Subject: Mobile two-arm robots for our public training centres

Dear design office,

We run a regional programme of publicly funded centres where operators guide robots through household, shop and warehouse tasks and record every move for machine learning. We need a wheeled humanoid robot with two seven-axis arms, five-finger hands and a camera head. We will tender for 300 a year. Quality and uptime count for more than price, so treat it as a premium product, but offers will be compared.

Each arm must carry 3 kg at full stretch. The hands must pick things up from the floor and put them on a shelf 1.8 m high. Recordings need colour, depth and wide-angle views from the head, and the forces at both hands.

The robots work indoors on dry, hard floors among people. They must pass doorways 800 mm wide and 2.0 m high, climb 1 in 12 ramps, cross 15 mm sills and travel at 0.8 m/s or more. The base may take up 700 by 600 mm of floor. Our lifting platforms limit the robot to 170 kg. It must not tip over with both arms loaded and stretched out.

Stop functions must meet ISO 13849-1, performance level d. After a stop or a power failure, body and arms must stay where they are.

A charge must last four hours of mixed work, and our sites charge at 48 V. We also own tools with the ISO 9409-1-31.5-4-M5 flange, which must fit in place of the hands.

Our own technicians will do repairs on site with hand tools, including changing a battery or an arm joint, without laying the robot down.

Kind regards,
Head of Equipment, Robot Training Centres

# The design

**What the floor and the shelf ask of the body**

The arm measures 305 + 198 + 181 = 684 mm from shoulder to tool flange, and 871 mm to the fingertips. The load sits 100 mm beyond the flange, so its lever is 784 mm.

The shoulders lie 305 mm above the waist, and the waist travels from 650 to 1200 mm. Upright at the bottom, the shoulders are still 955 mm up, so the hands cannot touch the floor. A waist that bends 90° brings them down to 650 mm and 440 mm ahead of the axle, 125 mm past the bumper. At the top they stand at 1505 mm. The load point then reaches √(784² − 295²) = 726 mm forward at 1.8 m, about 545 mm past the bumper.

**Column or folding leg**

A folding leg would leave no tall column behind the robot. With two 400 mm links and the same 550 mm of travel, its knee stands about 380 mm off the load line when folded. That is 40 kg × 9.81 × 0.38 = 150 Nm before the stretched arms add theirs, and every leg joint would need a motor and brake of that class.

A fixed column with a 20 × 10 ball screw needs only 40 kg × 9.81 = 390 N, or 0.62 Nm at the screw. The 400 W lift motor is rated for 720 N. A ball screw runs back under load, so the motor has a 2 Nm brake. A second one sits on the screw itself, in case the belt fails.

The column frame is one aluminium extrusion: two hollow posts joined by a web. Both rail seats are milled in one set-up, which keeps them parallel. Four size 20 blocks, 180 mm apart on each rail, carry the milled carriage.

**The worst pose**

This is the torso bent level with both loaded arms straight ahead. With estimated masses, the waist sees (torso 10 × 0.20 + head 1 × 0.50 + arms 16 × 0.62 + loads 6 × 1.09) × 9.81 = about 186 Nm. The size 32 waist drive is rated for 200 Nm and peaks at 400 Nm, but 7% spare on estimated masses does not prove that it holds the pose: torso and arms must be weighed first.

With its encoders alone, a lost count could drive the waist on and crush someone. So a 16 mm steel pin in the torso's left plate runs in a curved slot in the stub axle, whose round ends stop it upright and level. The pin sits 41 mm from the axis. At the level end the weight adds to the drive's peak, so the pin presses with (400 + 186) / 0.041 = 14.3 kN, about 200 MPa on the slot's end, which is three quarters of what the aluminium bears before it yields. The idler bearing beside it takes the same push, over twice its static rating, so it must be changed after such a hit. The blow of the moving torso comes on top; it has to be worked out before release, and may call for a thicker pin or a steel stub axle.

The front casters touch the floor 211 mm ahead of the axle when they trail. About that line the same masses tip with some 160 Nm. Base and column, about 116 kg, resist with 116 × 9.81 × 0.211 = 240 Nm if their centre is taken over the axle. Battery and column lie behind it, so the real margin is larger than 1.5.

**Keeping the drive wheels on the floor**

Two driven wheels turn the robot on the spot with two motors. Mecanum wheels would add sideways travel, but need four motors and put small rollers on every sill. Six wheels fixed to one plate fail at a sill: front casters 15 mm up and rear casters on the floor leave the drive wheels 8 mm in the air.

So each drive wheel shares a steel rocker with the rear caster on its side, and the robot's weight presses both down. A 15 mm sill rocks it by about 5° and the foot of the ramp by about 3°. The stops are at 6.5° and 4.5°.

The ramp takes 150 × 9.81 / 12 = 123 N, or 5.2 Nm a wheel against 10 Nm rated. Arms must be drawn in on ramps, because stretched arms unload the drive wheels.

**One joint module in four sizes**

With 15 strong joints a robot, the shop makes 4,500 modules a year. All follow one pattern: frameless motor, 100:1 strain-wave reducer (160:1 at the waist), brake, two encoders and ring-shaped drive round a hollow shaft. A 10:1 planetary gear would need 4.9 Nm from the shoulder motor, where the 60 mm motor gives 0.9 Nm.

Static torques with the arm level and 3 kg in the hand, from estimated link masses:

- Shoulder: (3.0 × 0.20 + 1.7 × 0.455 + 1.8 × 0.68 + 3 × 0.784) × 9.81 = 49 Nm, against 60 Nm rated.
- Elbow and upper arm roll: 23 Nm, against 30 Nm.
- Wrist: 11 Nm, against 14 Nm.

Housings and shields are turned from aluminium bar. Rotor shafts are 42CrMo4 with ground bearing seats. The rear bearing slides against a wave washer, which takes up length errors and heat.

**Links that carry on one side**

The reducer's crossed-roller bearing takes tilting loads, so a bending joint needs only one structural ear. The other side is cover. The shoulder ear is 11.5 mm thick; across its bolt holes and cable groove it keeps a section modulus of about 700 mm³, so 49 Nm gives about 70 MPa. Fork links are milled from 7075-T6 for margin in collisions, barrel links from 6061-T6.

**Hands**

One linear servo drives each finger. It pushes a 9 mm crank on the first phalanx, and a crossed link curls the tip. Tendons would stretch and need retensioning. Closing through 80° uses 11.6 mm of the servo's 12 mm stroke, and the push link leans less than 6°. The servos lock themselves, so a grip survives a stop.

Phalanges are straight channels and are milled. Fingertips and thumb parts curve both ways and are investment cast. A six-axis force sensor sits behind the tool flange, so it also serves other tools.

**Head**

The depth camera is dipped 25° in a face that leans back 17°, so it looks 8° down with the head level and 38° down at full tilt. Bending the waist adds to that. Three fisheye cameras give the wide view.

**Covers at 300 a year**

Arm shells come as equal halves, four of each a robot, which pays for two-plate injection moulds; they have 2 mm walls and 0.9° of draft. The tall column covers would need very large moulds for 300 sets, so they are vacuum formed from ABS and trimmed. The skirts are laser-cut ABS, bent hot round the base's 100 mm corners. The side plates pass through slots in the front covers with 3 mm free on each side. A finger fits into the open slot ahead of a plate, so roll-up cover strips must travel with the carriage.

**Power, stop circuit and cables**

A 48 V, 40 Ah battery holds 1,920 Wh; 450 W for four hours takes 1,800 Wh. The stop button and both bumpers act through two channels on two contactors in series. All brakes then close, while the computer stays on; the head's cameras lose their supply with the torso.

A drag chain takes five leads to the carriage. The 48 V cores enter the torso through the left stub axle; the data lines pass the waist's hollow shaft. Joint leads run through the hollow shafts. The wrist's 6 mm bore cannot take a 3 mm joint lead beside the 4 mm hand cable, so the hand cable hangs outside the arm and enters only at the last joint.

**Assembly and repair**

Chassis, rockers and posts come first, then the deck, battery and skirts, then the column with its lift and covers. The torso is built on the bench and slides in between the side plates; the stub axle floats in its bearing to take up the width. Arms grow outward from the shoulder, and the hands come last.

An arm joint comes out as a closed module, held by six or eight M3 screws, once its covers and the next link are off. For the battery, the rubber wheel arches pull off, the rear skirt's four screws come out, and the pack slides backward after two more.

**Check against the brief**

- 3 kg an arm: met on rated torque by estimated masses, for a load on the palm or in hooked fingers. With both arms loaded and the torso level, the waist has only 7% spare, so that pose is to be tested. A fingertip pinch gives about 10 N and, with a friction of 0.5 on both sides, holds only about 1 kg. That stays open until the buyer says whether light pinches will do; if not, finger and thumb servos must be stronger. For twofold safety, the arm sets down any pinched load that its force sensor weighs at over 0.5 kg.
- Floor and 1.8 m shelf: met.
- Views and hand forces: met.
- Work among people: missed. The column's slots are open, and the rollers of their cover strips have yet to find room at the upper ends, only 20 mm below the column's top. The waist's stops do not save a hand behind the torso, which straightens to 17 mm from the column: the column needs a pressure-sensitive pad in the stop circuit there, and the waist must move slowly enough to stop on it. How far the torso runs on after a stop has to be measured first, as it sets the pad's thickness and that speed. Nor can bumpers 11 mm thick stop the base from 1.0 m/s, which takes 1.0² / (2 × 0.011) = 45 m/s²: safety-rated scanners in the stop circuit must act sooner.
- Doorway: met. Lowered, the robot is 1.37 m high; with upper arms down and elbows bent it is under 700 mm wide, cable loops included.
- Base: met, 630 × 486 mm over the bumpers.
- Mass: to be weighed. The estimate is about 150 kg, or 155 kg with the 50 Ah pack, which is less than a tenth under the limit.
- Speed: met, 1.0 m/s.
- Ramp: met on torque; grip to be tested.
- 15 mm sill: to be tested. The 75 mm casters need a run-up, at 0.5 m/s at most; the robot cannot start against a sill.
- Tipping: met standing still; braking with the torso raised is to be tested. The base controller allows full speed, ramps and sills only with the torso low and the arms drawn in.
- Performance level d: two channels provided; to be assessed.
- Holding position: met for lift, waist and arms, missed for the head. Through the gears, the brakes hold 560 Nm at the waist against 186 Nm, and 140, 70 and 35 Nm in the arms against 49, 23 and 11 Nm. The neck has no brakes, so the head may sink; both its servos need one, which may lengthen the neck.
- Four hours: to be tested when new, missed once aged. A new battery holds only about 7% more than the sum above, and ageing will use that up: at 80% capacity it lasts 1,920 × 0.8 / 450 = 3.4 hours. It takes 1,800 / 0.8 / 48 = 47 Ah, so a 50 Ah pack, some 5 kg heavier, with denser cells, as casters, power board and deck leave no room for a larger case. Aged, it too has only 7% spare, so the 450 W must be measured first.
- 48 V charging: socket and docking contacts take 48 V at 20 A; whether the sites' chargers suit the plug and the lithium iron phosphate cells is still to be asked.
- Tool flange: met, four M5 on a 31.5 mm circle round a 20 mm recess.
- On-site repair: met for the arm joints. The battery is to be tested: the rear skirt carries sensor, bumper and charging leads, which must let it be set aside.
- Uptime: not shown; the life of the leads that twist in the hollow shafts has to be tested.
- Price: not costed.

Two more weak spots remain. The outside hand cables can snag, and the neck and arm joints rely on their encoders at the ends of travel, with no buffers. The cables need guides along the arm, and the joints need end stops.

The model below has no slot strips, column pad, safety scanners, cable guides, end stops in neck and arms, neck brakes or 50 Ah pack yet. Next:

1. Close the slots, add scanners, cable guides and end stops in neck and arms, measure how far the torso runs on after a stop, then pad the column and limit the waist's speed to suit; release waits for these.
2. Measure the power drawn, then find a 50 Ah pack for the present case, and room for the braked neck; release waits for these too.
3. Ask the buyer whether a run-up at sills and a pinch limit of 0.5 kg are acceptable, and which chargers the sites have.
4. Weigh torso and arms, work out the blow on the waist's stop, run the open tests above and have the stop functions assessed; release waits for these too.

design.py (build123d, millimetres) builds the pieces and their assembly, and ends with product, the parts list, where each made piece names the folder of its shop programs. Part 1 of 6:

FILE: design.py
"""Wheeled two-arm robot: differential base, lift column, pitching torso, two 7-axis arms with five-finger hands, pan-tilt head.

X is forward, Y the robot's left, Z up. Side 1 is the left, side -1 the right.
"""

import functools
import math
from collections import namedtuple
from contextlib import contextmanager

from build123d import *


SIDES = (-1, 1)
EAST, WEST, NORTH, SOUTH, UP, DOWN = (1, 0, 0), (-1, 0, 0), (0, 1, 0), (0, -1, 0), (0, 0, 1), (0, 0, -1)

# ---------------------------------------------------------------- pose
LIFT_AT, WAIST_AT, PAN_AT, TILT_AT = 730, 8, -3, -10
ARM_AT = {-1: (-34, 33, 80, 80, -56, 58, 131), 1: (-35, 28, 0, 50, -28, -30, -34)}
FINGERS_AT = {-1: (14, 14, 13, 12), 1: (20, 22, 24, 26)}  # from the index to the little finger
THUMB_AT = {-1: (10, 3), 1: (0, 8)}  # swing, bend

# ---------------------------------------------------------------- axes
LIFT_RANGE, WAIST_RANGE, PAN_RANGE, TILT_RANGE = (650, 1200), (0, 90), (-90, 90), (-20, 30)
ARM_RANGES = ((-178, 178), (-85, 120), (-178, 178), (-85, 85), (-178, 178), (-100, 100), (-178, 178))
FINGER_RANGE, SWING_RANGE, BEND_RANGE, ROCKER_RANGE = (0, 80), (-10, 60), (0, 70), (-6.5, 4.5)
WAIST_X = 135
SHOULDER_Y, SHOULDER_Z = 213, 305
PAN_Z, TILT_X, TILT_Z = 441, 50, 60
UPPER_ARM, FOREARM, WRIST = 305, 198, 181

# ---------------------------------------------------------------- base
BASE_L, BASE_W, BASE_R = 608, 464, 100
PANEL = 3  # wall of the large covers
PLATE, CHASSIS_Z, TOP_PLATE_Z = 10, 72, 292  # steel plates and their undersides
CHASSIS_TOP, TOP_PLATE_TOP = CHASSIS_Z + PLATE, TOP_PLATE_Z + PLATE
DECK_Z, RIM_TOP, RIM_Z, FLOOR_Z, BAND_Z, SKIRT_Z = 305, 299, 264, 207, 172, 28
SEAM_GAP, BAND_EDGE_R, TAPE = 0.5, 7, 1
DECK_EDGE = RIM_TOP + SEAM_GAP / 2
RAMP_FOOT, RAMP_HEAD, SLANT_FOOT, SLANT_HEAD = -112, -156, -103, -178  # the band climbs to the rim behind the wheel
WELL = ((165, 110), (90, 209), (-294, 209))  # half of the wall behind the lidar slot
WELL_RADII = (30, 25, 85)
WHEEL_D, WHEEL_W, WHEEL_Y = 170, 48, 202
ARCH_R, ARCH_W, ARCH_T, ARCH_FOOT = 92, 14, 10, 35
PEG_D, PEG_R, PEG_ANGLES = 4, 100, (0, 23, 46)  # on the back of each arch
BUMPER_Z, BUMPER_H, BUMPER_T = 25, 25, 11
LENS_H, LENS_RUN = 21, 14
SONAR_D = 18
SIDE_SONARS, FRONT_SONARS = ((140, 95), (-170, 170), (-170, 222)), (65, 95)
REAR_SONARS = (45, 180)
WINDOW_W, WINDOW_H, WINDOW_Z, BEZEL_W, BEZEL_DEPTH = 86, 22, 283, 2.5, 1.5
DECK_SCREWS = [(153, 38 * k) for k in (-1, 0, 1)]
CONTACTS_W, CONTACTS_H, CONTACTS_Z = 120, 40, 108
INLET_X, INLET_Z, INLET_D = 2, 240, 20
LIDAR_X, LIDAR_PITCH = 238, 52
POST_D, POSTS = 25, [(x, s * y) for x, y in ((-152, 134), (-40, 134), (110, 100)) for s in SIDES]
CASTER_X, CASTER_Y, CASTER_PITCH, CASTER_D, CASTER_TRAIL = {1: 235, -1: -226}, 140, 44, 75, 24  # in front on the chassis, behind on the swing arms
CASTER_H, CASTER_WELL, CARRIER_T, CARRIER_LEGS = 95, 86, 8, ((-45, -27), (45, -27), (0, 52))
CARRIER_TOP = CASTER_H + CARRIER_T
SWING_Y, SWING_T, PIVOT_X, PIVOT_Z = 163.5, 25, -120, 105
TOE_X, TOE_T, HEEL_X, TAIL_X = 108, 16, -165, -238  # toe and heel stop the swing arm on the chassis
SHOE_X, SHOE_Y, SHOE_BOLTS, REAR_NOTCH = (-256, -176), (110, 176), (-226, -186), (-168, 82)
PIVOT_BLOCK_Y, PIVOT_BLOCK, BUSH_L, PIVOT_PLAY = 193.6, (44, 30, 40), 30, 0.2
BATTERY, BATTERY_X, BATTERY_LUG, BATTERY_LUG_Y = (328, 200, 178), -114, (18, 18, 5), 72
BATTERY_SOCKET, SOCKET_NOSE, NOSE_Z, GUIDE_PIN = (12, 96, 78), (12, 60, 20), 58, (8, 16, 39)  # guide pins: diameter, length, y
BLOCK, SKIRT_BLOCK_X = (30, 20, 20), {1: 175, -1: -150}  # glued into the skirts, they rest on the chassis
BUMPER_BLOCK, BUMPER_BLOCK_Y, BUMPER_BOLT = (60, 20, 41), 45, 14  # under the chassis, behind the bumper
SKIRT_SCREW_X, SKIRT_SCREW_Z, SKIRT_SCREW_EDGE = 99, (44, 62), 5  # under the wheel arches
BUMPER_LEAD, BUMPER_WAY = (-88, 40), (285, 10)  # y and z of each bumper's lead; x and diameter of its way through the chassis
RIM_SCREWS = [(x, s * y) for x, y in ((268, 90), (215, 180), (135, 205)) for s in SIDES]
BAND_SCREWS = [(x, s * y) for x, y in ((156, 60), (50, 199), (-80, 199)) for s in SIDES]
POWER_BOARD, POWER_BOARD_X, BOARD_T, BOARD_EDGE, BOARD_GAP = (110, 130), 118, 1.6, 5, 5
EAR_T, WHEEL_CLIP = 3.5, (48, 110)

# ---------------------------------------------------------------- column
SEAM_X, COLUMN_Y, COLUMN_FRONT, COLUMN_TOP = -135, 148, 38, 1346
COVER_DRAFT, TOP_DRAFT, BROW_R, TOP_CHAMFER = 1.6, 2, 25, 8
BROW_Z, BROW_LEAN = 1275, 8
RIM_RADII = {1: (3.8, 1.5), -1: (4, 0)}  # round the top of the front and of the back, outside and inside
FRONT_SEAM_Z, BACK_SEAM_Z = 588, 1075
FACET_Y, PANEL_Y = 112, 84
FRONT_ROWS = ((DECK_Z, 34, 37), (470, -16, -2), (520, -29, -10), (560, -32, -12), (COLUMN_TOP + 10, -32, -12))  # z, x of the side's edge, x of the crease
BACK_ROWS = ((DECK_Z, -252), (350, -244), (420, -236), (520, -230), (750, -230), (880, -235), (990, -250), (BACK_SEAM_Z, -274), (1110, -281), (COLUMN_TOP + 10, -226))
SLOT = ((91, 548), (110, 584), (110, 1322), (91, 1315))  # y, z
SLOT_R = 5.5
VENTS, VENT_PITCH, VENT_D, VENT_X = (5, 9), 11, 7, -80  # rows of holes for slots
STOP_BUTTON_AT, STOP_BUTTON_D = (-180, -92), 22
GROMMET_AT, GROMMET_D = (-228, 1020), 12
SCREEN, SCREEN_Z, SERVICE_PANEL, SERVICE_Z = (190, 236, 7), 1222, (36, 150, 5), 1034
COVER_SCREW_X, COVER_SCREW_Z = -145, (337, 550, 615, 918, 1062, 1090, 1257)
LAP_SCREW_Y, LAP_SCREW_Z, LAP = 68, 601, (6, 156, 44)
FOOT_T, FOOT_X, FOOT_Y = 15, (-205, 20), 128
FRAME_Z, FRAME_L = TOP_PLATE_TOP + FOOT_T, 1000
FRAME_BACK, FRAME_WEB, FRAME_SEAT, FRAME_FRONT, FRAME_IN, FRAME_Y = -150, -140, -90, -89, 42, 112
FOOT_BOLTS = [(x, s * y) for x, y in ((-185, 45), (-185, 108), (-62, 108), (0, 108)) for s in SIDES]
CHAIN_X, CHAIN_FOOT_Y, CHAIN_HEAD_Y, CHAIN_HEAD_Z = -10, -75, 58, -140  # the drag chain bends in one plane, beside the motor's bracket
FOOT_DOWELS, CABLE_WAYS, CABLE_WAY_D = [(-30, s * 108) for s in SIDES], ((-180, 0), (CHAIN_X, CHAIN_FOOT_Y)), 40
FRAME_BOLTS = [(x, s * y) for x, y in ((-140, 52), (-100, 102), (-100, 52)) for s in SIDES]
RAIL_Y, RAIL_Z, RAIL_L, RAIL_W, RAIL_H, RAIL_PITCH = 70, 490, 820, 20, 17.5, 60  # size 20 rail
RUNNER_Z, RUNNER, RUNNER_HOLES = (-115, 65), (30, 44, 77.5), (32, 36)  # size 20 block
CARRIAGE_X, CARRIAGE_T, CARRIAGE_Y, CARRIAGE_Z = FRAME_SEAT + RUNNER[0], 20, 94, (-150, 100)
SCREW_X, SCREW_D, SCREW_LEAD, JOURNAL_D, FIXED_Z, FLOATING_Z = FRAME_WEB + 28, 20, 10, 15, 490, 1240  # BK15 and BF15
FIXED_L, FLOATING_L, SUPPORT_PITCH = 27, 20, 54
BRAKE_SEAT_Z, BRAKE_SEAT_T, BRAKE_D, BRAKE_L, BRAKE_PCD, BRAKE_PILOT, STUB_D = 1264, 12, 54, 26, 46, 24, 12  # the brake on the screw's upper end
NUT_D, NUT_PCD, NUT_BLOCK_H, NUT_BLOCK_Y = 36, 47, 40, 30
BELT_CENTRES, PULLEY_D, PULLEY_Z, PULLEY_H = 82.5, 37, 460, 16  # HTD 5M, 24 teeth, belt 285
MOTOR_X, MOTOR_Z, MOTOR_L, MOTOR_PCD, MOTOR_PILOT = SCREW_X + BELT_CENTRES, 448, 128, 70, 50  # 60 mm servo face
BRACKET = (100, 120, 50, 8)  # angle: reach, width, leg, wall
BELT_TRAVEL, SWITCH_LEAD, WEB_WAY = (-4, 1.5), 3, (380, 20)
BUFFER_X, BUFFER_Y, CAP_T = -50, 50, 4
TRAY_T, TRAY_Y, TRAY_Z = 5, 110, (570, 1170)
SIDE_T, SIDE_BAR_T, SIDE_H, SIDE_BAR_H, SIDE_BAR_X = 10, 13, 104, 124, -100
FLANGE_D, FLANGE_T, FLANGE_PCD, FLANGE_BOLTS, FLANGE_EYE = 106, 12, 80, 16, 24
SIDE_HOLES = ((-63, 9), (-76, 9), (-90, 11), (-88, 35))  # spare threads
PIN_PCD, PIN_HOLE_D, INNER_PIN_PCD = 60, 3, 48  # a ring of small holes inside the screws; the one on the Y axis takes the dowel
SIDE_ROOT, SIDE_BOLTS, SIDE_DOWELS = (24, 136), (-36, -18, 18, 36), (-58, 58)  # where a side plate meets the carriage
PILOT_BORE, PILOT_L, PILOT_DEPTH = 21, 10, 3  # a sleeve centres each flange in its side plate
CHANNEL_W, CHANNEL_DEPTH, SLOT_FLOOR = 8.5, 5, 4

# ---------------------------------------------------------------- joint modules
Module = namedtuple("Module", "size ratio d pcd bolt bolts body flange out out_pcd out_bolt pilot dowel gear cup stator bearing tube brake wire rated peak watts grams")
SMALL = Module(14, 100, 55, 49, 3, 6, 43, 4, 40, 29, 3, 16, 3, 22, 34, (38, 24, 14), ("6801", 12, 21, 5), 8, 8, 3, 14, 28, 70, 260)
MEDIUM = Module(17, 100, 68, 61, 3, 6, 55, 4, 52, 36, 4, 20, 3, 26, 44, (50, 30, 18), ("6802", 15, 24, 5), 10, 9, 4, 30, 70, 150, 460)
LARGE = Module(20, 100, 78, 71, 3, 8, 65, 4, 62, 44, 5, 24, 4, 30, 52, (60, 36, 25), ("6803", 17, 26, 5), 12, 10, 5, 60, 107, 280, 700)
WAIST = Module(32, 160, 112, 103, 4, 12, 95, 6, 90, 56, 6, 30, 5, 46, 80, (85, 52, 28), ("6805", 25, 37, 7), 16, 14, 5, 200, 400, 500, 2400)
# Rated torques stay under both the reducer's average torque and 70% of the motor's times the ratio.
MOTOR_NM, BRAKE_NM = {14: 0.23, 17: 0.5, 20: 0.9, 32: 2.6}, {14: 0.35, 17: 0.7, 20: 1.4, 32: 3.5}
MODULES = (SMALL, MEDIUM, LARGE, WAIST)
PRESS, BOND, SLIP, RING_PRESS, RUBBER_PRESS = 0.02, 0.04, 0.03, 0.01, 0.3  # on the diameter
RING_SCREW, BOARD_SCREW = {14: 28, 17: 35, 20: 35, 32: 55}, {14: 18, 17: 20, 20: 20, 32: 25}  # lengths
SEAL_H, ENCODER_GAP, DRIVE_FLAT, WAVE_ROOM, WAVE_SQUEEZE = 3, 4.5, 0.35, 0.6, 0.2
TUBE_BUSH_L, TUBE_BUSH_WALL, TUBE_SEAL_PRESS, TUBE_LIP = 4, 0.6, 0.1, 0.05  # the seal's press and its lip's grip: on the radius
TIE_SCREW = {14: (2, 20), 17: (2, 25), 20: (2, 25), 32: (3, 45)}  # two of them close each module before it is fitted
PHASE_LEAD, PHASE_ANGLES = {14: 1.5, 17: 2, 20: 2.5, 32: 2.5}, (35, 60, 85)  # 0.5, 1 and 2 mm2
PLUGS = {3: (4.6, 2.6, 5), 4: (6.2, 3.2, 10), 5: (8.2, 4, 20)}  # by the lead's diameter: width and height of the tongue, amperes
PLUG_DEPTH, PLUG_KEY, PLUG_GRIP = 4, 1, 3.5

# ---------------------------------------------------------------- arms
SHELL, DRAFT = 2, 0.9
SHOULDER_OUT = 132  # face of the first output, from the middle
# rows: along the link, half across, height from the parting, fullness (0 round, 1 square)
Barrel = namedtuple("Barrel", "name roll pitch length foot radius half rows")
Fork = namedtuple("Fork", "name pitch roll length gap crotch ear seat flat rows")
FORKS = (
    Fork("Shoulder", LARGE, MEDIUM, 150, 39, 65, 11.5, 86, 40, ((0, 45.5, 57, 0.72), (12, 45.5, 57, 0.72), (48, 46, 57, 0.66), (95, 48.5, 53.5, 0.3), (135, 50, 50, 0))),
    Fork("Elbow", MEDIUM, SMALL, 131, 32, 53, 11, 66, 30.5, ((0, 39, 49, 0.74), (10, 39, 49, 0.74), (42, 39, 48.5, 0.68), (80, 39, 43.5, 0.28), (114, 39, 39, 0))),
    Fork("Wrist", SMALL, SMALL, 138, 28, 52, 9, 57, 26.5, ((0, 32, 43, 0.76), (10, 32, 43, 0.76), (40, 32, 42, 0.68), (80, 32, 36, 0.22), (112, 31.5, 31.7, 0), (129, 30.5, 30.5, 0))),
)
BARRELS = (
    Barrel("Shoulder", LARGE, LARGE, SHOULDER_Y - SHOULDER_OUT, 8, 42, 38, ((1, 32.5, 32.5, 0), (40, 32.5, 32.5, 0), (SHOULDER_Y - SHOULDER_OUT, 34, 38, 0.2))),
    Barrel("Upper arm", MEDIUM, MEDIUM, UPPER_ARM - FORKS[0].length, 7, 37, 31, ((-14, 50, 50, 0), (20, 48, 48, 0), (70, 39, 39, 0.05), (108, 29.5, 31, 0.15), (UPPER_ARM - FORKS[0].length, 28.5, 33, 0.25))),
    Barrel("Forearm", SMALL, SMALL, FOREARM - FORKS[1].length, 6, 30.5, 27, ((-16, 39, 39, 0), (2, 36, 36, 0), (30, 26, 27.5, 0.1), (FOREARM - FORKS[1].length, 24.5, 27, 0.25))),
)
SEAT_T, COVER_SCREW_PITCH, COVER_SCREW_DROP, ROOT_SCREW_Z = 16, 18, 12.5, 15
SLEEVE_D, SLEEVE_L, SENSOR_D, SENSOR_L, SENSOR_PCD = 60, 51, 48, 32, 41
TOOL_PCD, TOOL_RECESS = 31.5, 20  # ISO 9409-1-31.5-4-M5
BUTTON_Z, BUTTON_D, BUTTON_AT, SOCKET_Z, SOCKET_D = -33, 10, 66, -37, 8  # from the tool flange
FITTING_L, SENSOR_WAIST = 8, 38
SLEEVE_SCREW_Z, SLEEVE_SCREW_AT = -38, (100, 140)
WRIST_EYE, WRIST_EYE_D = (20, 84), 6  # the hand's cable enters the wrist's cover here

# ---------------------------------------------------------------- hands: Z along the hand, X out of its back
COLLAR_D, COLLAR_L, TONGUE = 52, 20, (6, 24, 18)
PALM_T, PALM_WAY, PALM_SCREWS, TONGUE_SCREWS = 3, 5, (46, 84), [(s * 7, 30) for s in SIDES]
KNUCKLE_X, KNUCKLE_Z, FINGER_PITCH = 2, 114, 17.5
PHALANX_L, PHALANX_R, PHALANX_W, TIP_L = 37, 6, 13.4, 36
LUG, LINK_Y, CHEEK_Y = (-4, 1.8), 2, 4.2
CRANK, LINK_R, HALF_BEND, PIN_D, LINK_PIN_D = 9, 5, 40, 2.5, 2
ROD_X, ROD_L, PUSH_L, LINK_T, LINK_EYE = 8, 32, 11, 2, 2.2  # the push link leans by 6 degrees at most
PAD_T, PAD_R, TIP_PAD, FINGER_PAD, FINGER_PAD_Z = 1.5, 2.5, (8.5, 18), (13, 13), 19
TIP_FLAT, TIP_FLAT_LEAN = (-5.6, 23.5), 10  # where the tip's pad is bonded
PALM_PAD = (27, 71, 99)  # half width, from, to
FINGER_SERVO, FINGER_SERVO_Z = (11.5, 12.8, 38), -23
SWING_SHAFT_D, SHAFT_FLAT, HUB_R, EYE_R = 3, 0.25, 4.5, 4
THUMB_X, THUMB_Y, THUMB_Z, THUMB_LEAN, THUMB_L = -8, FINGER_PITCH, 54, 30, 45
THUMB_ROOT = (14, -10)  # where the thumb's axis starts, from the swing servo's face
HAND_PARTING = 1.5
HAND_BACK = ((20.5, 26, 24, 0), (36, 31, 22.5, 0.35), (54, 38, 20.5, 0.7), (85, 40, 19, 0.75), (115, 39, 17, 0.75))
HAND_PALM = ((20.5, 26, 27, 0), (36, 31, 26, 0.25), (54, 38, 23.5, 0.45), (85, 40, 19.5, 0.55), (102, 39.5, 13, 0.6))

# ---------------------------------------------------------------- torso, from the waist axis
TORSO_WALL = 2.5
DRUM_R, DRUM_Y, CHEST_Z, COLLAR_Z = 72, 87, 100, 386
WAIST_ROWS = ((0, DRUM_Y, DRUM_R, 0.88), (20, DRUM_Y, DRUM_R, 0.88), (60, DRUM_Y + 1, DRUM_R - 2, 0.75), (CHEST_Z - SEAM_GAP, 89, 71, 0.58))
CHEST_ROWS = {  # the fifth number drops the section toward the front
    1: ((CHEST_Z, 90, 72, 0.55, -0.02), (150, 99, 80, 0.5, 0), (210, 121, 97, 0.45, 0), (260, 143, 106, 0.42, 0), (305, 152, 104, 0.42, 0), (337, 149, 96, 0.42, 0.05), (360, 132, 87, 0.3, 0.14), (376, 104, 78, 0.15, 0.25), (COLLAR_Z, 76, 70, 0, 0.35)),
    -1: ((CHEST_Z, 90, 72, 0.55, -0.02), (150, 99, 74, 0.5, 0), (210, 121, 78, 0.45, 0), (260, 143, 80, 0.42, 0), (305, 152, 78, 0.45, 0), (337, 149, 73, 0.48, 0), (360, 132, 66, 0.38, 0), (376, 104, 59, 0.2, 0), (COLLAR_Z, 76, 53, 0, 0.02)),
}
COLLAR_ROWS = {
    1: ((COLLAR_Z, 76, 70, 0, 0.35), (398, 59, 60, 0, 0.26), (418, 46, 49, 0, 0.12), (PAN_Z - 1, 40, 42, 0, 0.02)),
    -1: ((COLLAR_Z, 76, 53, 0, 0.02), (398, 59, 46, 0, 0.02), (418, 46, 40, 0, 0.02), (PAN_Z - 1, 40, 38, 0, 0.02)),
}
SHOULDER_HOLE, SHOULDER_EYE = 69, 90
CHEST_ARCH, CHEST_ARCH_W, CHEST_ARCH_Z = (62, 46), 16, 238
SPINE_T, SPINE_X, SPINE_Y = 16, 35, {-1: -22, 1: 64}
IDLER = (40, 52, 7)  # bearing 6808
STOP_PIN, STOP_SUNK, STOP_PLAY = (16, 22, 41), 15, 0.2  # in the left spine: diameter, length, distance from the waist axis
STUB_RIM, STOP_FLOOR = 9, 2  # how far the stub axle's flange reaches toward the spine, and what the pin's slot leaves of that
SHOULDERS, SHOULDERS_Z, SHOULDER_WINDOW = (84, 196), (257, 349), (164, 269, 341)
CHEST_TRAY_T, CHEST_TRAY_Z, BOSS_Y, BOSS_Z = 3, (72, 248), 42, (82, 130, 235)
CHEST_BOARD, CHEST_BOARD_Y, CHEST_BOARD_Z = (90, 100), 8, 182

# ---------------------------------------------------------------- neck and head; the head from its tilt axis, X out of the face
PAN_SERVO_L, PAN_SERVO_D, NECK_D, NECK_PCD, HORN_PCD = 44, 42, 60, 51, 18
COWL_R, COWL_H, COWL_SLOPE, COWL_LIP = 37, 46, 30, 6
YOKE_T, YOKE_Y, YOKE_R, YOKE_WAY = 3, 25, 13, 11
TILT_SERVO = (36, 44, (-16, 40))
FACE_LEAN, FACE_X, VISOR_X = -17, 37, 47
EGG = {  # the seams of the helmet (-1) and of the visor (1): half width, height
    -1: ((0, -87), (34, -75), (62, -42), (84, 5), (92, 52), (81, 98), (50, 129), (0, 140)),
    1: ((0, -77), (30, -66), (57, -37), (80, 7), (89, 52), (79, 97), (49, 127), (0, 137)),
}
EGG_DEPTH, EGG_MIDDLE = {-1: 98, 1: 86}, 48
NECK_WINDOW = (100, -90, 30)
BROW = ((80, 64, -21, 84, 28), (110, 59, -19.5, 62, 18), (131, 55, -18.5, 47, 14), (136, 54.5, -18, 14, 12), (141, 53, -17, 12.5, 11), (142.5, 50, -14.5, 10, 9))  # x, half width, low, high, corner
HEAD_PLATE_X, HEAD_PLATE_THICK = TILT_SERVO[0] / 2, 3
VISOR_SCREWS = [(s * y, z) for y, z in ((66, 52), (55, 84)) for s in SIDES]
CAMERA, USB_HUB, HUB_Z = (25, 90, 25), (80, 20, 12), 94
CAMERA_DIP, CAMERA_PITCH, CAMERA_WINDOW = 25, 45, (91, -15.5, 9.5)  # it looks down at the hands; width, sill and head of its window
CAMERA_LENSES, LENS_SINK = ((-29, 7), (-8, 5), (9, 10), (29, 7)), 0.8  # y, diameter: two imagers, with the projector and the colour lens between them
STANDOFF_L, STANDOFF_Z, STUD_L = 95, 28, 3.5
CAMERA_SHEET, CAMERA_KNEE, CAMERA_LEGS, CAMERA_SPAN = 2, (13, 20.5), (7, 14), (24, 58)  # bracket: its bend above the camera's middle and above the tilt axis
FISHEYES, FISHEYE_D = ((0, 32), (-62, 24), (62, 24)), 14
SIDE_LENS_Y, SIDE_LENS_TURN = 8, 50  # the side lenses stand beyond their feet, and look outward
EAR_HOLE = (10, 60, 4)  # in each side of the helmet: x, z, diameter

# ---------------------------------------------------------------- threads and screws
PITCH = {2: 0.4, 2.5: 0.45, 3: 0.5, 4: 0.7, 5: 0.8, 6: 1, 8: 1.25, 10: 1.5}
FINE_PITCH = {8: 1, 10: 0.75}  # M8 sockets to IEC 61076-2-104, and push buttons
CLEAR = {2: 2.4, 2.5: 2.9, 3: 3.4, 4: 4.5, 5: 5.5, 6: 6.6, 8: 9, 10: 11}
COUNTERBORE = {2: 4.4, 2.5: 5.5, 3: 6.5, 4: 8, 5: 10, 6: 11, 8: 15, 10: 18}
CAP_HEAD = {2: (3.8, 1.5), 2.5: (4.5, 2), 3: (5.5, 2.5), 4: (7, 3), 5: (8.5, 4), 6: (10, 5), 8: (13, 6), 10: (16, 8)}  # across, key
BUTTON_HEAD = {2.5: (4.7, 1.4, 1.5), 3: (5.7, 1.65, 2), 4: (7.6, 2.2, 2.5)}  # across, high, key
PAN_HEAD = {2.2: (4.2, 1.8), 2.9: (5.5, 2.4)}
LEAD_IN = 0.5


# ================================================================ features

Drilled = namedtuple("Drilled", "kind place d depth through head sink tip")
CARBIDE_TIP, TWIST_TIP = 0.18, 0.3  # length of a drill's point, by its diameter
FEATURES = {"holes": [], "profile": None, "drilling": True}


def piece(make):
    """Builds a piece once, and keeps its hole table and turned profile with it."""

    @functools.cache
    @functools.wraps(make)
    def built(*args):
        outer = dict(FEATURES)
        FEATURES.update(holes=[], profile=None)
        shape = make(*args)
        shape.hole_table, shape.profile = FEATURES["holes"], FEATURES["profile"]
        FEATURES.update(outer)
        return shape

    return built


def undrilled(make, *args):
    """A piece before its holes are made."""
    FEATURES["drilling"] = False
    shape = make.__wrapped__(*args)
    FEATURES["drilling"] = True
    return shape


def sin(degrees):
    return math.sin(math.radians(degrees))


def cos(degrees):
    return math.cos(math.radians(degrees))


def tan(degrees):
    return math.tan(math.radians(degrees))


def facing(points, out=UP):
    """Places at these points whose Z looks out of the work."""
    return [Location(Plane(p, z_dir=out)) for p in points]


def level(points, z, out=UP):
    return facing([(x, y, z) for x, y in points], out)


def circle(d, angles, z=0, out=UP):
    return level([(d / 2 * cos(a), d / 2 * sin(a)) for a in angles], z, out)


def around(count, first=0):
    return [first + 360 * k / count for k in range(count)]


def corners(w, h, x=0, y=0):
    return [(x + i * w / 2, y + k * h / 2) for i in SIDES for k in SIDES]


HALVES = (Location(), Rot(0, 0, 180))


def on(frame, places):
    return [frame * p for p in places]


def lifted(places, by):
    return [p * Pos(0, 0, by) for p in places]


def from_behind(places, thickness):
    """The same holes, seen from the other face of a wall."""
    return [p * Pos(0, 0, -thickness) * Rot(180, 0, 0) for p in places]


def spun(points, angle=360):
    """The solid of a closed (radius, z) outline about Z."""
    return Solid.revolve(Face(Wire.make_polygon([(r, 0, z) for r, z in points])), angle, Axis.Z)


def chamfered(points):
    """An outline whose corners (a, b, c) are cut off by c."""
    out = []
    for before, p, after in zip(points[-1:] + points[:-1], points, points[1:] + points[:1]):
        if len(p) == 2:
            out.append(p)
            continue
        for q in (before, after):
            f = p[2] / math.dist(p[:2], q[:2])
            out.append((p[0] + (q[0] - p[0]) * f, p[1] + (q[1] - p[1]) * f))
    return out


def turned(*points, at=Location(), mode=Mode.ADD):
    """Revolves a (radius, z[, chamfer]) outline about Z."""
    outline = chamfered(list(points))
    FEATURES["profile"] = FEATURES["profile"] or outline
    add(spun(outline).moved(at), mode=mode)


def ring(inner, outer, z0, z1, edge=0.0, at=Location(), mode=Mode.ADD):
    edge = (edge,) if edge else ()
    turned((inner / 2, z0), (outer / 2, z0, *edge), (outer / 2, z1, *edge), (inner / 2, z1), at=at, mode=mode)


def block(x, y, z, radius=0.0, along=Axis.Z, mode=Mode.ADD):
    """A box between the given limits, with its edges along one axis rounded."""
    (x0, x1), (y0, y1), (z0, z1) = sorted(x), sorted(y), sorted(z)
    box = Solid.make_box(x1 - x0, y1 - y0, z1 - z0, Plane((x0, y0, z0)))
    add(box.fillet(radius, box.edges().filter_by(along)) if radius else box, mode=mode)


def both(size, middle=0):
    return middle - size / 2, middle + size / 2


def outline(points):
    """A face in XY through points; a third number rounds that corner."""
    face = Face(Wire.make_polygon([p[:2] for p in points]))
    for p in points:
        if len(p) > 2 and p[2]:
            face = face.fillet_2d(p[2], [min(face.vertices(), key=lambda v: math.dist((v.X, v.Y), p[:2]))])
    return face if face.normal_at().Z > 0 else -face


def mirrored(half):
    """A whole outline from its half on the side of +Y."""
    return [*half, *((p[0], -p[1], *p[2:]) for p in reversed(half))]


def prism(face, axis, start, end):
    """A face drawn in (x, y), (x, z) or (y, z), swept along the third axis."""
    plane = {"z": Plane.XY.offset(start), "y": Plane.XZ.offset(-start), "x": Plane.YZ.offset(start)}[axis]
    return Solid.extrude((plane * face).face(), Vector(*(end - start if a == axis else 0 for a in "xyz")))


def hole(kind, places, d, depth, through=True, head=0.0, sink=0.0, tip=CARBIDE_TIP):
    """Cuts a row of the hole table; a blind hole ends in the drill's point."""
    r, top = d / 2, []
    if head:
        top = [(head / 2, 0), (head / 2, -sink), (r, -sink)] if sink else [(head / 2, 0), (r, r - head / 2)]
    side = (top or [(r, 0)]) + [(r, -depth)]
    if not through and kind in ("tap", "ream"):
        r, depth_drilled = pilot_hole(kind, d, depth)
        side += [(r / 2, -depth), (r / 2, -depth_drilled), (0, -depth_drilled - CARBIDE_TIP * r)]
    else:
        side.append((0, -depth - (tip * d if kind == "drill" and not through else 0)))
    cutter = spun([(0, 0), *side])
    FEATURES["holes"] += [Drilled(kind, p, d, depth, through, head, sink, tip) for p in places]
    if FEATURES["drilling"]:
        add([cutter.moved(p) for p in places], mode=Mode.SUBTRACT)


def pilot_hole(kind, d, depth):
    """Diameter and depth of the drill that goes before a tap or a reamer."""
    return (round((d - PITCH[d]) * 20) / 20, depth + 2 * PITCH[d]) if kind == "tap" else (round((d - 0.15) * 20) / 20, depth + 0.8)


def drill(places, d, depth, through=True):
    hole("drill", places, d, depth, through, tip=CARBIDE_TIP if through else TWIST_TIP)


def clear(places, m, depth, sink=0.0):
    """Clearance holes for screws of size m, counterbored by sink."""
    hole("drill", places, CLEAR[m], depth, True, COUNTERBORE[m] if sink else 0, sink)


def sink(places, m, depth):
    """A counterbore alone, where the screw's hole comes from the other side."""
    hole("sink", places, CLEAR[m], depth, True, COUNTERBORE[m], depth)


def tap(places, m, depth, through=False):
    hole("tap", places, m, depth, through)


def fine_tap(places, m, depth):
    hole("fine", places, m, depth)


def ream(places, d, depth, through=False):
    hole("ream", places, d, depth, through)


def bore(places, d, depth, through=True):
    """An H7 seat with a lead-in."""
    hole("bore", places, d, depth, through, d + 2 * LEAD_IN)


def tapped_unit(places, m, depth):
    """Threads that a bought unit comes with."""
    hole("thread", places, m, depth, False)


# ================================================================ flowing shells


def evened(rows):
    """Rows at even steps, on curves that pass through the given ones and never overshoot them."""
    steps = [math.hypot(b[0] - a[0], max(abs(b[1] - a[1]), abs(b[2] - a[2]))) for a, b in zip(rows, rows[1:])]
    rates = [[(v - u) / h for u, v in zip(a, b)] for a, b, h in zip(rows, rows[1:], steps)]
    slopes = [rates[0], *([2 * p * q / (p + q) if p * q > 0 else 0 for p, q in zip(a, b)] for a, b in zip(rates, rates[1:])), rates[-1]]
    out, count = [], min(max(round(sum(steps) / 14), 9), 22)
    for i in range(count):
        s, k = i * sum(steps) / (count - 1), 0
        while k < len(steps) - 1 and s > steps[k]:
            s, k = s - steps[k], k + 1
        t, h = s / steps[k], steps[k]
        out.append([(1 + 2 * t) * (1 - t) ** 2 * a + t * (1 - t) ** 2 * h * p + t * t * (3 - 2 * t) * b + t * t * (t - 1) * h * q for a, b, p, q in zip(rows[k], rows[k + 1], slopes[k], slopes[k + 1])])
    return out


def quarter(row, inset, way):
    """Poles of a quarter section from the parting (Y = 0) to the crown, drafted toward +Y."""
    z, half, high, full, drop, steep_x, steep_y = row
    a, b, c = (k + (1 - k) * full for k in (0.331, 0.631, 0.866))
    half, high = half - inset * steep_x, high - inset * steep_y
    return [Vector(way * u * (half - tan(DRAFT) * steep_x * high * v), high * v, z - drop * high * v) for u, v in ((1, 0), (1, a), (c, b), (b, c), (a, 1), (0, 1))]


def section(row, inset, wall=0.0, ways=SIDES):
    """The cross-section of a half shell, or without a wall that of its room, which reaches past the parting."""
    outer = [quarter(row, inset, way) for way in ways]
    inner = [quarter(row, inset + wall, way) if wall else None for way in ways]
    edges = [Edge.make_bezier(*poles) for poles in outer + inner if poles]
    if wall:
        lines = [(a[0], b[0]) for a, b in zip(outer, inner)] + [(outer[0][-1], inner[0][-1])] * (len(ways) == 1)
    else:
        under = Vector(0, -1, row[4])
        left, right = outer[0][0], outer[1][0]
        lines = [(left, left + under), (left + under, right + under), (right + under, right)]
    return Wire(edges + [Edge.make_line(*ends) for ends in lines])


@functools.cache
def laid(rows, drafted=(1, 1)):
    """Even rows with their drop and steepness; open ends lean by the draft."""
    last = len(rows) - 1
    rows = evened([r if len(r) > 4 else (*r, tan(DRAFT) * (drafted[1] * (k == last) - drafted[0] * (k == 0))) for k, r in enumerate(rows)])
    near = [(rows[max(k - 1, 0)], rows[min(k + 1, len(rows) - 1)]) for k in range(len(rows))]
    steep = [[min(math.hypot(1, (b[i] - a[i]) / (b[0] - a[0])), 3) for i in (1, 2)] for a, b in near]
    return [(*r, *s) for r, s in zip(rows, steep)]


def flow(rows, inset=0.0, wall=0.0, drafted=(1, 1)):
    """A half shell along Z on the side of +Y, or without a wall the room inside the inset."""
    return Solid.make_loft([section(row, inset, wall) for row in laid(rows, drafted)])


def boss(place, d, clip, reach=130):
    """A drafted post from its seat along Z into the wall."""
    return Solid.make_cone(d / 2, d / 2 + reach * tan(0.55), reach).moved(place) & clip


def screw_boss(place, m, clip, floor=2.0):
    """A hollow post through which a screw reaches the frame."""
    add(boss(place, COUNTERBORE[m] + 2.6, clip))
    r = COUNTERBORE[m] / 2 - 0.2
    add(spun([(0, -1), (CLEAR[m] / 2, -1), (CLEAR[m] / 2, floor), (r, floor), (r + 140 * tan(0.6), floor + 140), (0, floor + 140)]).moved(place), mode=Mode.SUBTRACT)


def pilot_boss(place, d, depth, clip):
    """A post for a thread-forming screw."""
    add(boss(place, 2 * d, clip))
    r, lean = round(0.8 * d, 1) / 2, depth * tan(0.55) / 2
    add(Solid.make_cone(r + lean, r - lean, depth).moved(place), mode=Mode.SUBTRACT)


# ================================================================ standard parts


def hex_socket(key, z, depth):
    with BuildSketch(Plane.XY.offset(z)) as socket:
        RegularPolygon(key / 2, 6, major_radius=False)
    extrude(socket.sketch, -depth, mode=Mode.SUBTRACT)


@piece
def make_screw(standard, m, length):
    tip = (m / 2, -length, min(0.12 * m, 0.8))
    with BuildPart() as screw:
        if standard == "ISO4762":
            across, key = CAP_HEAD[m]
            turned((0, -length), tip, (m / 2, 0), (across / 2, 0), (across / 2, m, 0.1 * m), (0, m))
            hex_socket(key, m, 0.55 * m)
        elif standard == "ISO7380":
            across, high, key = BUTTON_HEAD[m]
            turned((0, -length), tip, (m / 2, 0), (across / 2, 0), (across / 2, 0.15 * high), (0.45 * across, 0.45 * high), (0.65 * key, high), (0, high))
            hex_socket(key, high, 0.7 * high)
        elif standard == "ISO10642":
            turned((0, -length), tip, (m / 2, -0.62 * m), (1.12 * m, 0), (0, 0))
            hex_socket(0.625 * m, 0, 0.45 * m)
        elif standard == "ISO4026":
            turned((0, -length), tip, (m / 2, 0), (0, 0))
            hex_socket(m / 2, 0, min(0.65 * m, length / 2))
        else:
            across, high = PAN_HEAD[m]
            turned((0, -length), (0.1 * m, -length), (m / 2, 0.8 * m - length), (m / 2, 0), (across / 2, 0), (across / 2, high, 0.4 * high), (0, high))
            for turn in (0, 90):
                with Locations(Pos(0, 0, high) * Rot(0, 0, turn)):
                    Box(0.55 * across, 0.6, high, mode=Mode.SUBTRACT)
    return screw.part


@piece
def make_dowel(d, length):
    with BuildPart() as dowel:
        ring(0, d, 0, length, 0.1 * d)
    return dowel.part


@piece
def make_ring(inner, outer, length, edge=0.0):
    """A bush, spacer, seal or bearing ring, standing on Z = 0."""
    with BuildPart() as part:
        ring(inner, outer, 0, length, edge)
    return part.part


@piece
def make_edge_bush(hole, length, wall, rim):
    """Rubber; it lines a cut hole, and its rim lies on Z = 0."""
    r = (hole + RUBBER_PRESS) / 2
    with BuildPart() as bush:
        turned((hole / 2 - wall, -length), (r, -length, 0.4), (r, 0), (r + rim, 0), (r + rim, wall), (hole / 2 - wall, wall, 0.4))
    return bush.part


@piece
def make_nut(m, across, high):
    with BuildPart() as nut:
        with BuildSketch():
            RegularPolygon(across / 2, 6, major_radius=False)
        extrude(amount=high)
        tapped_unit([Pos(0, 0, high)], m, high)
    return nut.part


def ears(size):
    """Screw places of a boxed unit."""
    return level([(s * (size[0] / 2 + 6), 0) for s in SIDES], EAR_T)


def sockets(size, count):
    """Mouths of the keyed sockets on a boxed unit's lid."""
    return [((k - (count - 1) / 2) * 13, size[1] / 2 - 8, size[2] + 5) for k in range(count)]


@piece
def make_boxed_unit(size, count, screw=4):
    """A converter, drive, relay or computer: finned case, two ears, keyed sockets."""
    length, width, high = size
    with BuildPart() as unit:
        block(both(length), both(width), (0, high), 3)
        block(both(length + 24), both(16), (0, EAR_T), 3)
        for k in range(int(length // 10) - 1):
            block(both(4, 10 * k - 5 * (length // 10 - 2)), (-width / 2, width / 2 - 17), (high - 4, high), mode=Mode.SUBTRACT)
        for x, y, z in sockets(size, count):
            block(both(11, x), both(9, y), (high, z))
            block(both(3, x), both(3, y - 5), (high, z))
        clear(ears(size), screw, EAR_T)
    return unit.part


# ================================================================ joint module: Z along its axis, the output's face at Z = 0


def stations(m):
    """Z of the reducer's back, the shield's back, the stator's back, the housing's back, the brake's back and the drive board."""
    shield = -m.gear - m.bearing[3] - 1
    stator = shield - 0.5 - m.stator[2]
    back = stator - 2.5 - m.bearing[3]
    return -m.gear, shield, stator, back, back - m.brake, back - m.brake - ENCODER_GAP


def ring_bolts(m, z):
    return circle(m.pcd, around(m.bolts, {6: 15, 8: 22.5, 12: 15}[m.bolts]), z)


def seat_z(m):
    """Where the housing's flange lies on its link."""
    return -m.gear - m.flange


def ring_thread(m):
    """Depth of the threads that take the module's ring of screws."""
    return RING_SCREW[m.size] + seat_z(m) + m.bolt + 2.5


def output_bolts(m, z=0):
    return circle(m.out_pcd, around(8, 22.5) if m is WAIST else (45, 90, 135, 225, 270, 315), z)


def output_dowel(m, z=0, out=UP):
    return circle(m.out_pcd, [0], z, out)


def board_bolts(m, z):
    return circle(m.stator[0] - 4, around(3, 0), z, DOWN)


def motor_lead(m, z, angles=PHASE_ANGLES):
    return circle(m.stator[0] - 7, angles, z, DOWN)


def tie_screws(m, z):
    return circle(m.pcd, around(2), z)


def tie_seat(m):
    """Where the heads of the two closing screws lie."""
    return seat_z(m) + TIE_SCREW[m.size][1] + 0.5


def socket_h(m):
    return PLUGS[m.wire][1] + 2


def board_plugs(m):
    """Mouths of the drive's sockets: the feed from outside, and the one toward the hollow shaft."""
    z = stations(m)[5] - BOARD_T - socket_h(m) / 2
    return (0, m.body / 2 - 3, z), (0, 8.5 - m.body / 2, z)


def tongue(wire, y0, y1, z=0.0, grow=0.0):
    """A plug's nose along Y; one cut corner keys it."""
    x, h = ((size + grow) / 2 for size in PLUGS[wire][:2])
    return prism(outline([(-x, z - h), (x, z - h), (x, z + h - PLUG_KEY), (x - PLUG_KEY, z + h), (-x, z + h)]), "y", y0, y1)


def flats(m, z, mode, play=0.0, reach=2):
    """The two flats by which the rotor shaft drives the wave generator and the brake disc."""
    flat = (m.bearing[1] - 0.5 - BOND + play) / 2 - DRIVE_FLAT
    for side in SIDES:
        block((side * flat, side * (flat + reach)), both(0.6 * m.bearing[1]), z, mode=mode)


@piece
def make_housing(m):
    gear, shield, stator, back, _, _ = stations(m)
    outer, seat, lip = m.stator[0] / 2, (m.bearing[2] + RING_PRESS) / 2, back + 1.5 - WAVE_ROOM  # the rear bearing slides, on a wave washer
    with BuildPart() as housing:
        turned(
            (outer + 0.5, gear, LEAD_IN), (m.d / 2, gear, 0.3), (m.d / 2, seat_z(m), 0.3), ((m.body - SLIP) / 2, seat_z(m)), ((m.body - SLIP) / 2, back, LEAD_IN),
            (seat - 1.5, back), (seat - 1.5, lip), (seat, lip), (seat, stator - 1, 0.3), (outer - 1.5, stator - 1), (outer - 1.5, stator),
            (outer + BOND / 2, stator), (outer + BOND / 2, shield), (outer + 0.5, shield),
        )
        clear(ring_bolts(m, gear), m.bolt, m.flange)
        tap(tie_screws(m, gear), TIE_SCREW[m.size][0], m.flange, True)
        tap(board_bolts(m, back), 2.5, stator - back, True)
        drill(motor_lead(m, back), 3, stator - 1 - back)
    return housing.part


@piece
def make_shield(m):
    """Carries the front rotor bearing and the grease seal, and centres the reducer."""
    gear, shield, *_ = stations(m)
    outer, seat, seal, spigot = (m.stator[0] + 1 - SLIP) / 2, (m.bearing[2] + SLIP) / 2, m.bearing[1] / 2 + 3, (m.cup - SLIP) / 2
    with BuildPart() as part:
        turned(
            (seat, shield, 0.3), (outer, shield, LEAD_IN), (outer, gear), (spigot, gear), (spigot, gear + SEAL_H, LEAD_IN), (seal, gear + SEAL_H, 0.3), (seal, gear),
            (seal - 0.8, gear), (seal - 0.8, gear - 1), (seat, gear - 1),
        )
    return part.part


@piece
def make_rotor_shaft(m):
    gear, shield, stator, back, brake, _ = stations(m)
    journal, hollow, bush = m.bearing[1] / 2, m.tube / 2 + 0.5, m.tube / 2 + TUBE_BUSH_WALL
    seat, end, magnet = journal + RING_PRESS / 2, journal - 0.25 - BOND / 2, journal + 1.25 - BOND / 2
    with BuildPart() as shaft:
        turned(
            (hollow, gear + 9 - TUBE_BUSH_L), (bush, gear + 9 - TUBE_BUSH_L), (bush, gear + 9), (end, gear + 9, 0.3), (end, gear + 3.5), (seat, gear + 3.5), (seat, shield), (magnet, shield, 0.2), (magnet, stator + 1), (journal + 2.5, stator + 1),
            (journal + 2.5, stator - 0.5), (journal + 1.25, stator - 0.5), (journal + 1.25, stator - 1), (seat, stator - 1), (seat, back + 1), (end, back + 1), (end, brake - 2, 0.3),
            (bush, brake - 2), (bush, brake - 1.5 + TUBE_BUSH_L), (hollow, brake - 1.5 + TUBE_BUSH_L),
        )
        for z in ((gear + 3.5, gear + 9), (brake - 2, back + 1)):
            flats(m, z, Mode.SUBTRACT)
    return shaft.part


def tube_ends(m):
    return stations(m)[5] + 0.8, -7


@piece
def make_cable_tube(m):
    """Shields the cables from the rotor, and brings the output's angle to the back."""
    with BuildPart() as tube:
        ring(m.tube - 2, m.tube, *tube_ends(m))
    return tube.part


@piece
def make_tube_bush(m):
    """In the rotor shaft's rear end: it centres the cable tube, and its collar sets the output's encoder ring."""
    end, bore_r, seat = stations(m)[4] - 2, (m.tube + BOND) / 2, m.tube / 2 + TUBE_BUSH_WALL + PRESS
    with BuildPart() as bush:
        turned((bore_r, end - 0.45), (seat + TUBE_BUSH_WALL, end - 0.45), (seat + TUBE_BUSH_WALL, end), (seat, end), (seat, end + TUBE_BUSH_L, 0.2), (bore_r, end + TUBE_BUSH_L))
    return bush.part


@piece
def make_tube_seal(m):
    """In the rotor shaft's front end: its lip runs on the cable tube, and keeps the reducer's grease from the encoders."""
    tube, seat = m.tube / 2, m.tube / 2 + TUBE_BUSH_WALL + TUBE_SEAL_PRESS
    with BuildPart() as seal:
        turned((tube + 0.15, 0), (seat, 0, 0.2), (seat, TUBE_BUSH_L), (tube + 0.15, TUBE_BUSH_L), (tube - TUBE_LIP, TUBE_BUSH_L - 0.5), (tube - TUBE_LIP, TUBE_BUSH_L - 1.5), (tube + 0.15, TUBE_BUSH_L - 2))
    return seal.part


@piece
def make_stator(m):
    _, shield, stator, *_ = stations(m)
    outer, inner = m.stator[0] / 2, m.stator[1] / 2
    with BuildPart() as part:
        ring(2 * inner, 2 * outer, stator, shield - 0.5, 0.4)
    return part.part


@piece
def make_magnet_ring(m):
    _, shield, stator, *_ = stations(m)
    with BuildPart() as part:
        ring(m.bearing[1] + 2.5, m.stator[1] - 1, stator + 1, shield - 1.5)
    return part.part


@piece
def make_circular_spline(m):
    """The reducer's fixed ring, with the outer race of its crossed-roller bearing."""
    front, step, race = -m.bolt - 1, 9 - m.gear, m.out / 2 + 0.1
    middle = (front + step) / 2
    with BuildPart() as part:
        turned((race, front), (m.d / 2, front, 0.3), (m.d / 2, -m.gear, 0.3), (m.cup / 2, -m.gear), (m.cup / 2, step), (race, step), (race, middle - 1.6), (race + 1.6, middle), (race, middle + 1.6))
        clear(ring_bolts(m, front), m.bolt, m.gear)
        clear(tie_screws(m, front), TIE_SCREW[m.size][0], m.gear, front - tie_seat(m))
    return part.part


@piece
def make_flexspline(m):
    """The reducer's output: flange, inner race and toothed cup."""
    step, race, cup = 9.5 - m.gear, m.out / 2, m.cup / 2 - 0.2
    middle = (8 - m.bolt - m.gear) / 2
    pilot, mouth, tube = (m.pilot - SLIP) / 2, m.pilot / 2 - 1.5, (m.tube + BOND) / 2
    with BuildPart() as part:
        turned(
            (mouth, 2), (pilot, 2, 0.3), (pilot, 0), (race, 0, 0.3), (race, middle + 1.5), (race + 1.5, middle), (race, middle - 1.5), (race, step), (cup, step), (cup, 3.5 - m.gear),
            (cup - 0.6, 3.5 - m.gear), (cup - 0.6, step), (tube, step), (tube, -7), (m.tube / 2 - 1, -7), (m.tube / 2 - 1, -6), (mouth, -6),
        )
        tapped_unit(output_bolts(m), m.out_bolt, 2.4 * m.out_bolt + 1)
        drill(output_dowel(m), m.dowel, 4.5, False)
    return part.part


@piece
def make_wave_generator(m):
    with BuildPart() as part:
        ring(m.bearing[1] - 0.5, m.cup - 1.8, 3.5 - m.gear, 9 - m.gear, 0.3)
        flats(m, (3.5 - m.gear, 9 - m.gear), Mode.ADD, BOND, 0.5)
    return part.part

@piece
def make_brake(m):
    """Coil, springs and armature; it closes without current."""
    *_, back, brake, _ = stations(m)
    hub, room = m.bearing[1] / 2 + 2, m.stator[0] / 2 - 5.5
    with BuildPart() as part:
        turned((hub, back), (m.body / 2 - 1, back, 0.3), (m.body / 2 - 1, brake, 0.3), (hub, brake), (hub, back - 3.7), (room, back - 3.7), (room, back - 1.3), (hub, back - 1.3))
        clear(board_bolts(m, brake), 2.5, m.brake)
        drill(motor_lead(m, brake), 3, m.brake)
    return part.part


@piece
def make_brake_disc(m):
    """Its hub sits on the shaft's flats, between the shoulder and the encoder ring; retaining compound takes up the play."""
    *_, back, brake, _ = stations(m)
    seat, hub, rim = m.bearing[1] / 2 - 0.25, m.bearing[1] / 2 + 1.7, m.stator[0] / 2 - 5.8
    with BuildPart() as part:
        turned((seat, back + 1), (hub - 0.5, back + 1), (hub - 0.5, back - 1.5), (rim, back - 1.5), (rim, back - 3.5), (hub, back - 3.5), (hub, brake - 0.5), (seat, brake - 0.5))
        flats(m, (brake - 0.5, back + 1), Mode.ADD, BOND, 0.5)
    return part.part


@piece
def make_joint_drive(m):
    """Ring board with the power stage, both encoder read heads and two keyed sockets."""
    top = stations(m)[5]
    under = top - BOARD_T
    eye = m.bearing[1] + 0.5
    with BuildPart() as board:
        ring(eye, m.body - 1, under, top)
        for _, y, z in board_plugs(m):
            block(both(PLUGS[m.wire][0] + 2), (y - 6, y), (under - socket_h(m), under))
            add(tongue(m.wire, y - PLUG_DEPTH, y, z), mode=Mode.SUBTRACT)
        for angle, size in ((30, 4), (150, 4), (180, 6), (210, 4), (330, 4)):
            with Locations(Rot(0, 0, angle) * Pos(m.body / 2 - 6, 0, under - 0.5)):
                Box(size, size, 1)
        for radius, high in ((m.bearing[1] / 2 + 4.5, 2), (eye / 2 + 1.2, 0.4)):
            with Locations((-radius, 0, top + high / 2)):
                Box(2, 3, high)
        clear(board_bolts(m, under), 2.5, BOARD_T)
    return board.part


def plug_place(m):
    return Pos(0, m.body / 2 - 0.3, board_plugs(m)[0][2])


def plug_size(wire):
    """Width and height of an angled plug's body."""
    return PLUGS[wire][0] + 1.2, PLUGS[wire][1] + 1.2


@piece
def make_drive_plug(wire):
    """Angled, so that its lead runs along the module."""
    (wide, high), deep = plug_size(wire), wire + 0.8
    with BuildPart() as plug:
        add(prism(outline([(0, -high / 2), (deep, -high / 2, wire - 1.5), (deep, high / 2), (0, high / 2)]), "x", *both(wide)))
        add(tongue(wire, -2.7 - PLUG_DEPTH, 0, 0, BOND))
    return plug.part


@piece
def make_onward_plug(wire):
    """Straight, and so slim that it passes the module's cable tube."""
    wide, high, _ = PLUGS[wire]
    with BuildPart() as plug:
        block(both(wide + 0.4), (0, PLUG_GRIP), both(high + 0.4), 0.5, Axis.Y)
        add(tongue(wire, -PLUG_DEPTH, 0, 0, BOND))
    return plug.part


# ================================================================ arm links: Z along the link, Y along its bending axis


def pitch_module(barrel):
    """The bending module in its link: output toward +Y, feed socket toward the root."""
    return Pos(0, ear_y(FORKS[BARRELS.index(barrel)]), barrel.length) * Rot(-90, 0, 0)


def blade(barrel):
    """Half the thickness of a barrel link."""
    return {14: 7, 17: 8, 20: 10}[barrel.pitch.size]


def blade_half(barrel):
    return math.floor(math.sqrt((foot_d(barrel) / 2) ** 2 - blade(barrel) ** 2) - 0.5)


def foot_d(barrel):
    return barrel.roll.out_pcd + 2 * barrel.roll.out_bolt + 3


def barrel_screws(barrel):
    """Seats of one shell's screws: on the blade's edge and on the ring."""
    return facing([(blade_half(barrel), 0, ROOT_SCREW_Z), (barrel.pitch.d / 2 - 0.5, 0, barrel.length)], EAST)


def lead_exit(barrel):
    """Where the lead leaves a barrel link's blade."""
    return barrel.foot + barrel.roll.tube / 2 + 2.5


@piece
def make_barrel_link(barrel):
    """Bolts to a rolling output, and holds the next bending module in its ring."""
    roll, pitch, half, t = barrel.roll, barrel.pitch, blade_half(barrel), blade(barrel)
    with BuildPart() as link:
        with BuildSketch(Plane.XZ) as plan:
            with Locations((0, barrel.length)):
                Circle(pitch.d / 2)
                Rectangle(pitch.d - 1, pitch.d + 2, mode=Mode.INTERSECT)
            Rectangle(2 * half, barrel.length, align=(Align.CENTER, Align.MIN))
            fillet([v for v in plan.vertices() if abs(abs(v.X) - half) < 0.01 and v.Y > 1], 14)
        extrude(amount=t, both=True)
        with BuildSketch():
            Circle(foot_d(barrel) / 2)
            Rectangle(2 * half, foot_d(barrel) + 2, mode=Mode.INTERSECT)
        extrude(amount=barrel.foot)
        bore([Rot(180, 0, 0)], roll.pilot, 2.5, False)
        drill([Rot(180, 0, 0)], roll.tube, lead_exit(barrel) - 2, False)
        hole("drill", facing([(0, -t, lead_exit(barrel))], SOUTH), roll.tube + 1, 2 * t, True, roll.tube + 3, tip=TWIST_TIP)
        clear(from_behind(output_bolts(roll, barrel.foot), barrel.foot), roll.out_bolt, barrel.foot)
        ream(output_dowel(roll, 0, DOWN), roll.dowel, 4.5)
        module = pitch_module(barrel)
        thick = t + module.position.Y + seat_z(pitch)
        ring(0, pitch.d + 1, seat_z(pitch), 0, at=module, mode=Mode.SUBTRACT)
        bore([module * Pos(0, 0, seat_z(pitch))], pitch.body, thick)
        tap(on(module, ring_bolts(pitch, seat_z(pitch))), pitch.bolt, *((thick, True) if thick < ring_thread(pitch) + 3 else (ring_thread(pitch),)))
        for turn in (Location(), Rot(0, 0, 180)):
            root, rim = on(turn, barrel_screws(barrel))
            tap([root], 2.5, 5)
            tap([rim], 2.5, (pitch.d - pitch.body) / 2, True)
    return link.part


def ear_y(fork):
    """The face of the bending module's output; the ear fills the room between saddle and cover."""
    return fork.gap + SHELL + 0.5


def ear_frame(fork):
    return Pos(0, ear_y(fork), 0) * Rot(-90, 0, 0) * Rot(0, 0, 90)


def fork_screws(fork):
    return facing([(s * COVER_SCREW_PITCH / 2, fork.flat, fork.length + seat_z(fork.roll) - COVER_SCREW_DROP) for s in SIDES], NORTH)


def lead_groove(fork):
    """Width and floor of the groove that takes the lead along a fork link's ear."""
    return plug_size(fork.roll.wire)[0] + 1.2, ear_y(fork) + fork.ear - fork.roll.wire - 1


def cradle_y(fork):
    """How far a fork link reaches round the module in its seat."""
    return round(0.28 * fork.roll.body)


@piece
def make_fork_link(fork):
    """A cranked ear on the bending output; its neck cradles the next rolling module and ends in its seat."""
    pitch, roll, y = fork.pitch, fork.roll, ear_y(fork)
    top = fork.length + seat_z(roll)
    under, inner, radius = top - SEAT_T, cradle_y(fork), pitch.out_pcd / 2 + pitch.out_bolt + 2
    knee, sill, waist = fork.crotch - 19, fork.crotch + SHELL + 1, radius - 3
    plug = fork.length + board_plugs(roll)[0][2]
    with BuildPart() as link:
        side = [(y, -radius), (y + fork.ear, -radius), (y + fork.ear, knee, 20), (fork.flat, under - 2, 20), (fork.flat, top), (-fork.flat, top), (-fork.flat, under), (inner, under, 6.5), (inner, sill), (y, sill, y - inner - 0.5)]
        add(prism(outline(side), "x", *both(fork.seat + 2)))
        with BuildSketch() as plan:
            add(outline(mirrored_x([(radius, 0), (radius, knee - 6), (waist, under - 15, 8.5), (waist, under - 1, 6.5), (fork.seat, under - 1), (fork.seat, top + 1)])))
            Circle(radius)
        add(prism(plan.sketch.face(), "y", -fork.seat, fork.seat), mode=Mode.INTERSECT)
        ring(fork.seat, 2 * fork.seat, under - 5, top + 1, mode=Mode.SUBTRACT)
        frame = ear_frame(fork)
        bore([frame * Rot(180, 0, 0)], pitch.pilot, fork.ear)
        clear(on(frame, output_bolts(pitch, fork.ear)), pitch.out_bolt, fork.ear, pitch.out_bolt)
        ream(on(frame, output_dowel(pitch, fork.ear)), pitch.dowel, fork.ear, True)
        way, floor = lead_groove(fork)
        add(prism(outline([(x, z, way / 2 - 0.05) for x, z in ((-way / 2, 0), (way / 2, 0), (way / 2, knee + 10), (-way / 2, knee + 10))]), "y", floor, y + 20), mode=Mode.SUBTRACT)
        add(prism(outline([(x, z, way / 2 - 0.05) for x, z in ((-way / 2, knee), (way / 2, knee), (way / 2, plug + 5), (-way / 2, plug + 5))]), "y", roll.body / 2 - 1, y + 20), mode=Mode.SUBTRACT)
        bore([Pos(0, 0, top)], roll.body, round(top - plug + socket_h(roll) / 2 + 1), False)
        tap(ring_bolts(roll, top), roll.bolt, ring_thread(roll))
        for turn in (Location(), Rot(0, 0, 180)):
            tap(on(turn, fork_screws(fork)), 2.5, 4.5)
    return link.part


def mirrored_x(half):
    """A whole outline from its half on the side of +X."""
    return [*half, *((-p[0], *p[1:]) for p in reversed(half))]


ACROSS = Rot(0, 0, -90)  # turns a shell so that it is pulled along +X


def barrel_drum(barrel, inner, outer):
    """A tube about the bending axis, half of it on the side of +X; its ends are drafted."""
    drum = spun([(inner, -barrel.half - 2), (outer, -barrel.half - 2), (outer, barrel.half + 2), (inner, barrel.half + 2)]).moved(Pos(0, 0, barrel.length) * Rot(90, 0, 0) * Rot(0, 0, 180))
    lean = 60 * tan(DRAFT)
    return drum & prism(outline([(0, -barrel.half), (60, lean - barrel.half), (60, barrel.half - lean), (0, barrel.half)]), "z", -100, 300)


def barrel_room(barrel, inset):
    """What lies inside the inset of a barrel shell's neck."""
    return flow(barrel.rows, inset, 0, (1, 0)).moved(ACROSS)
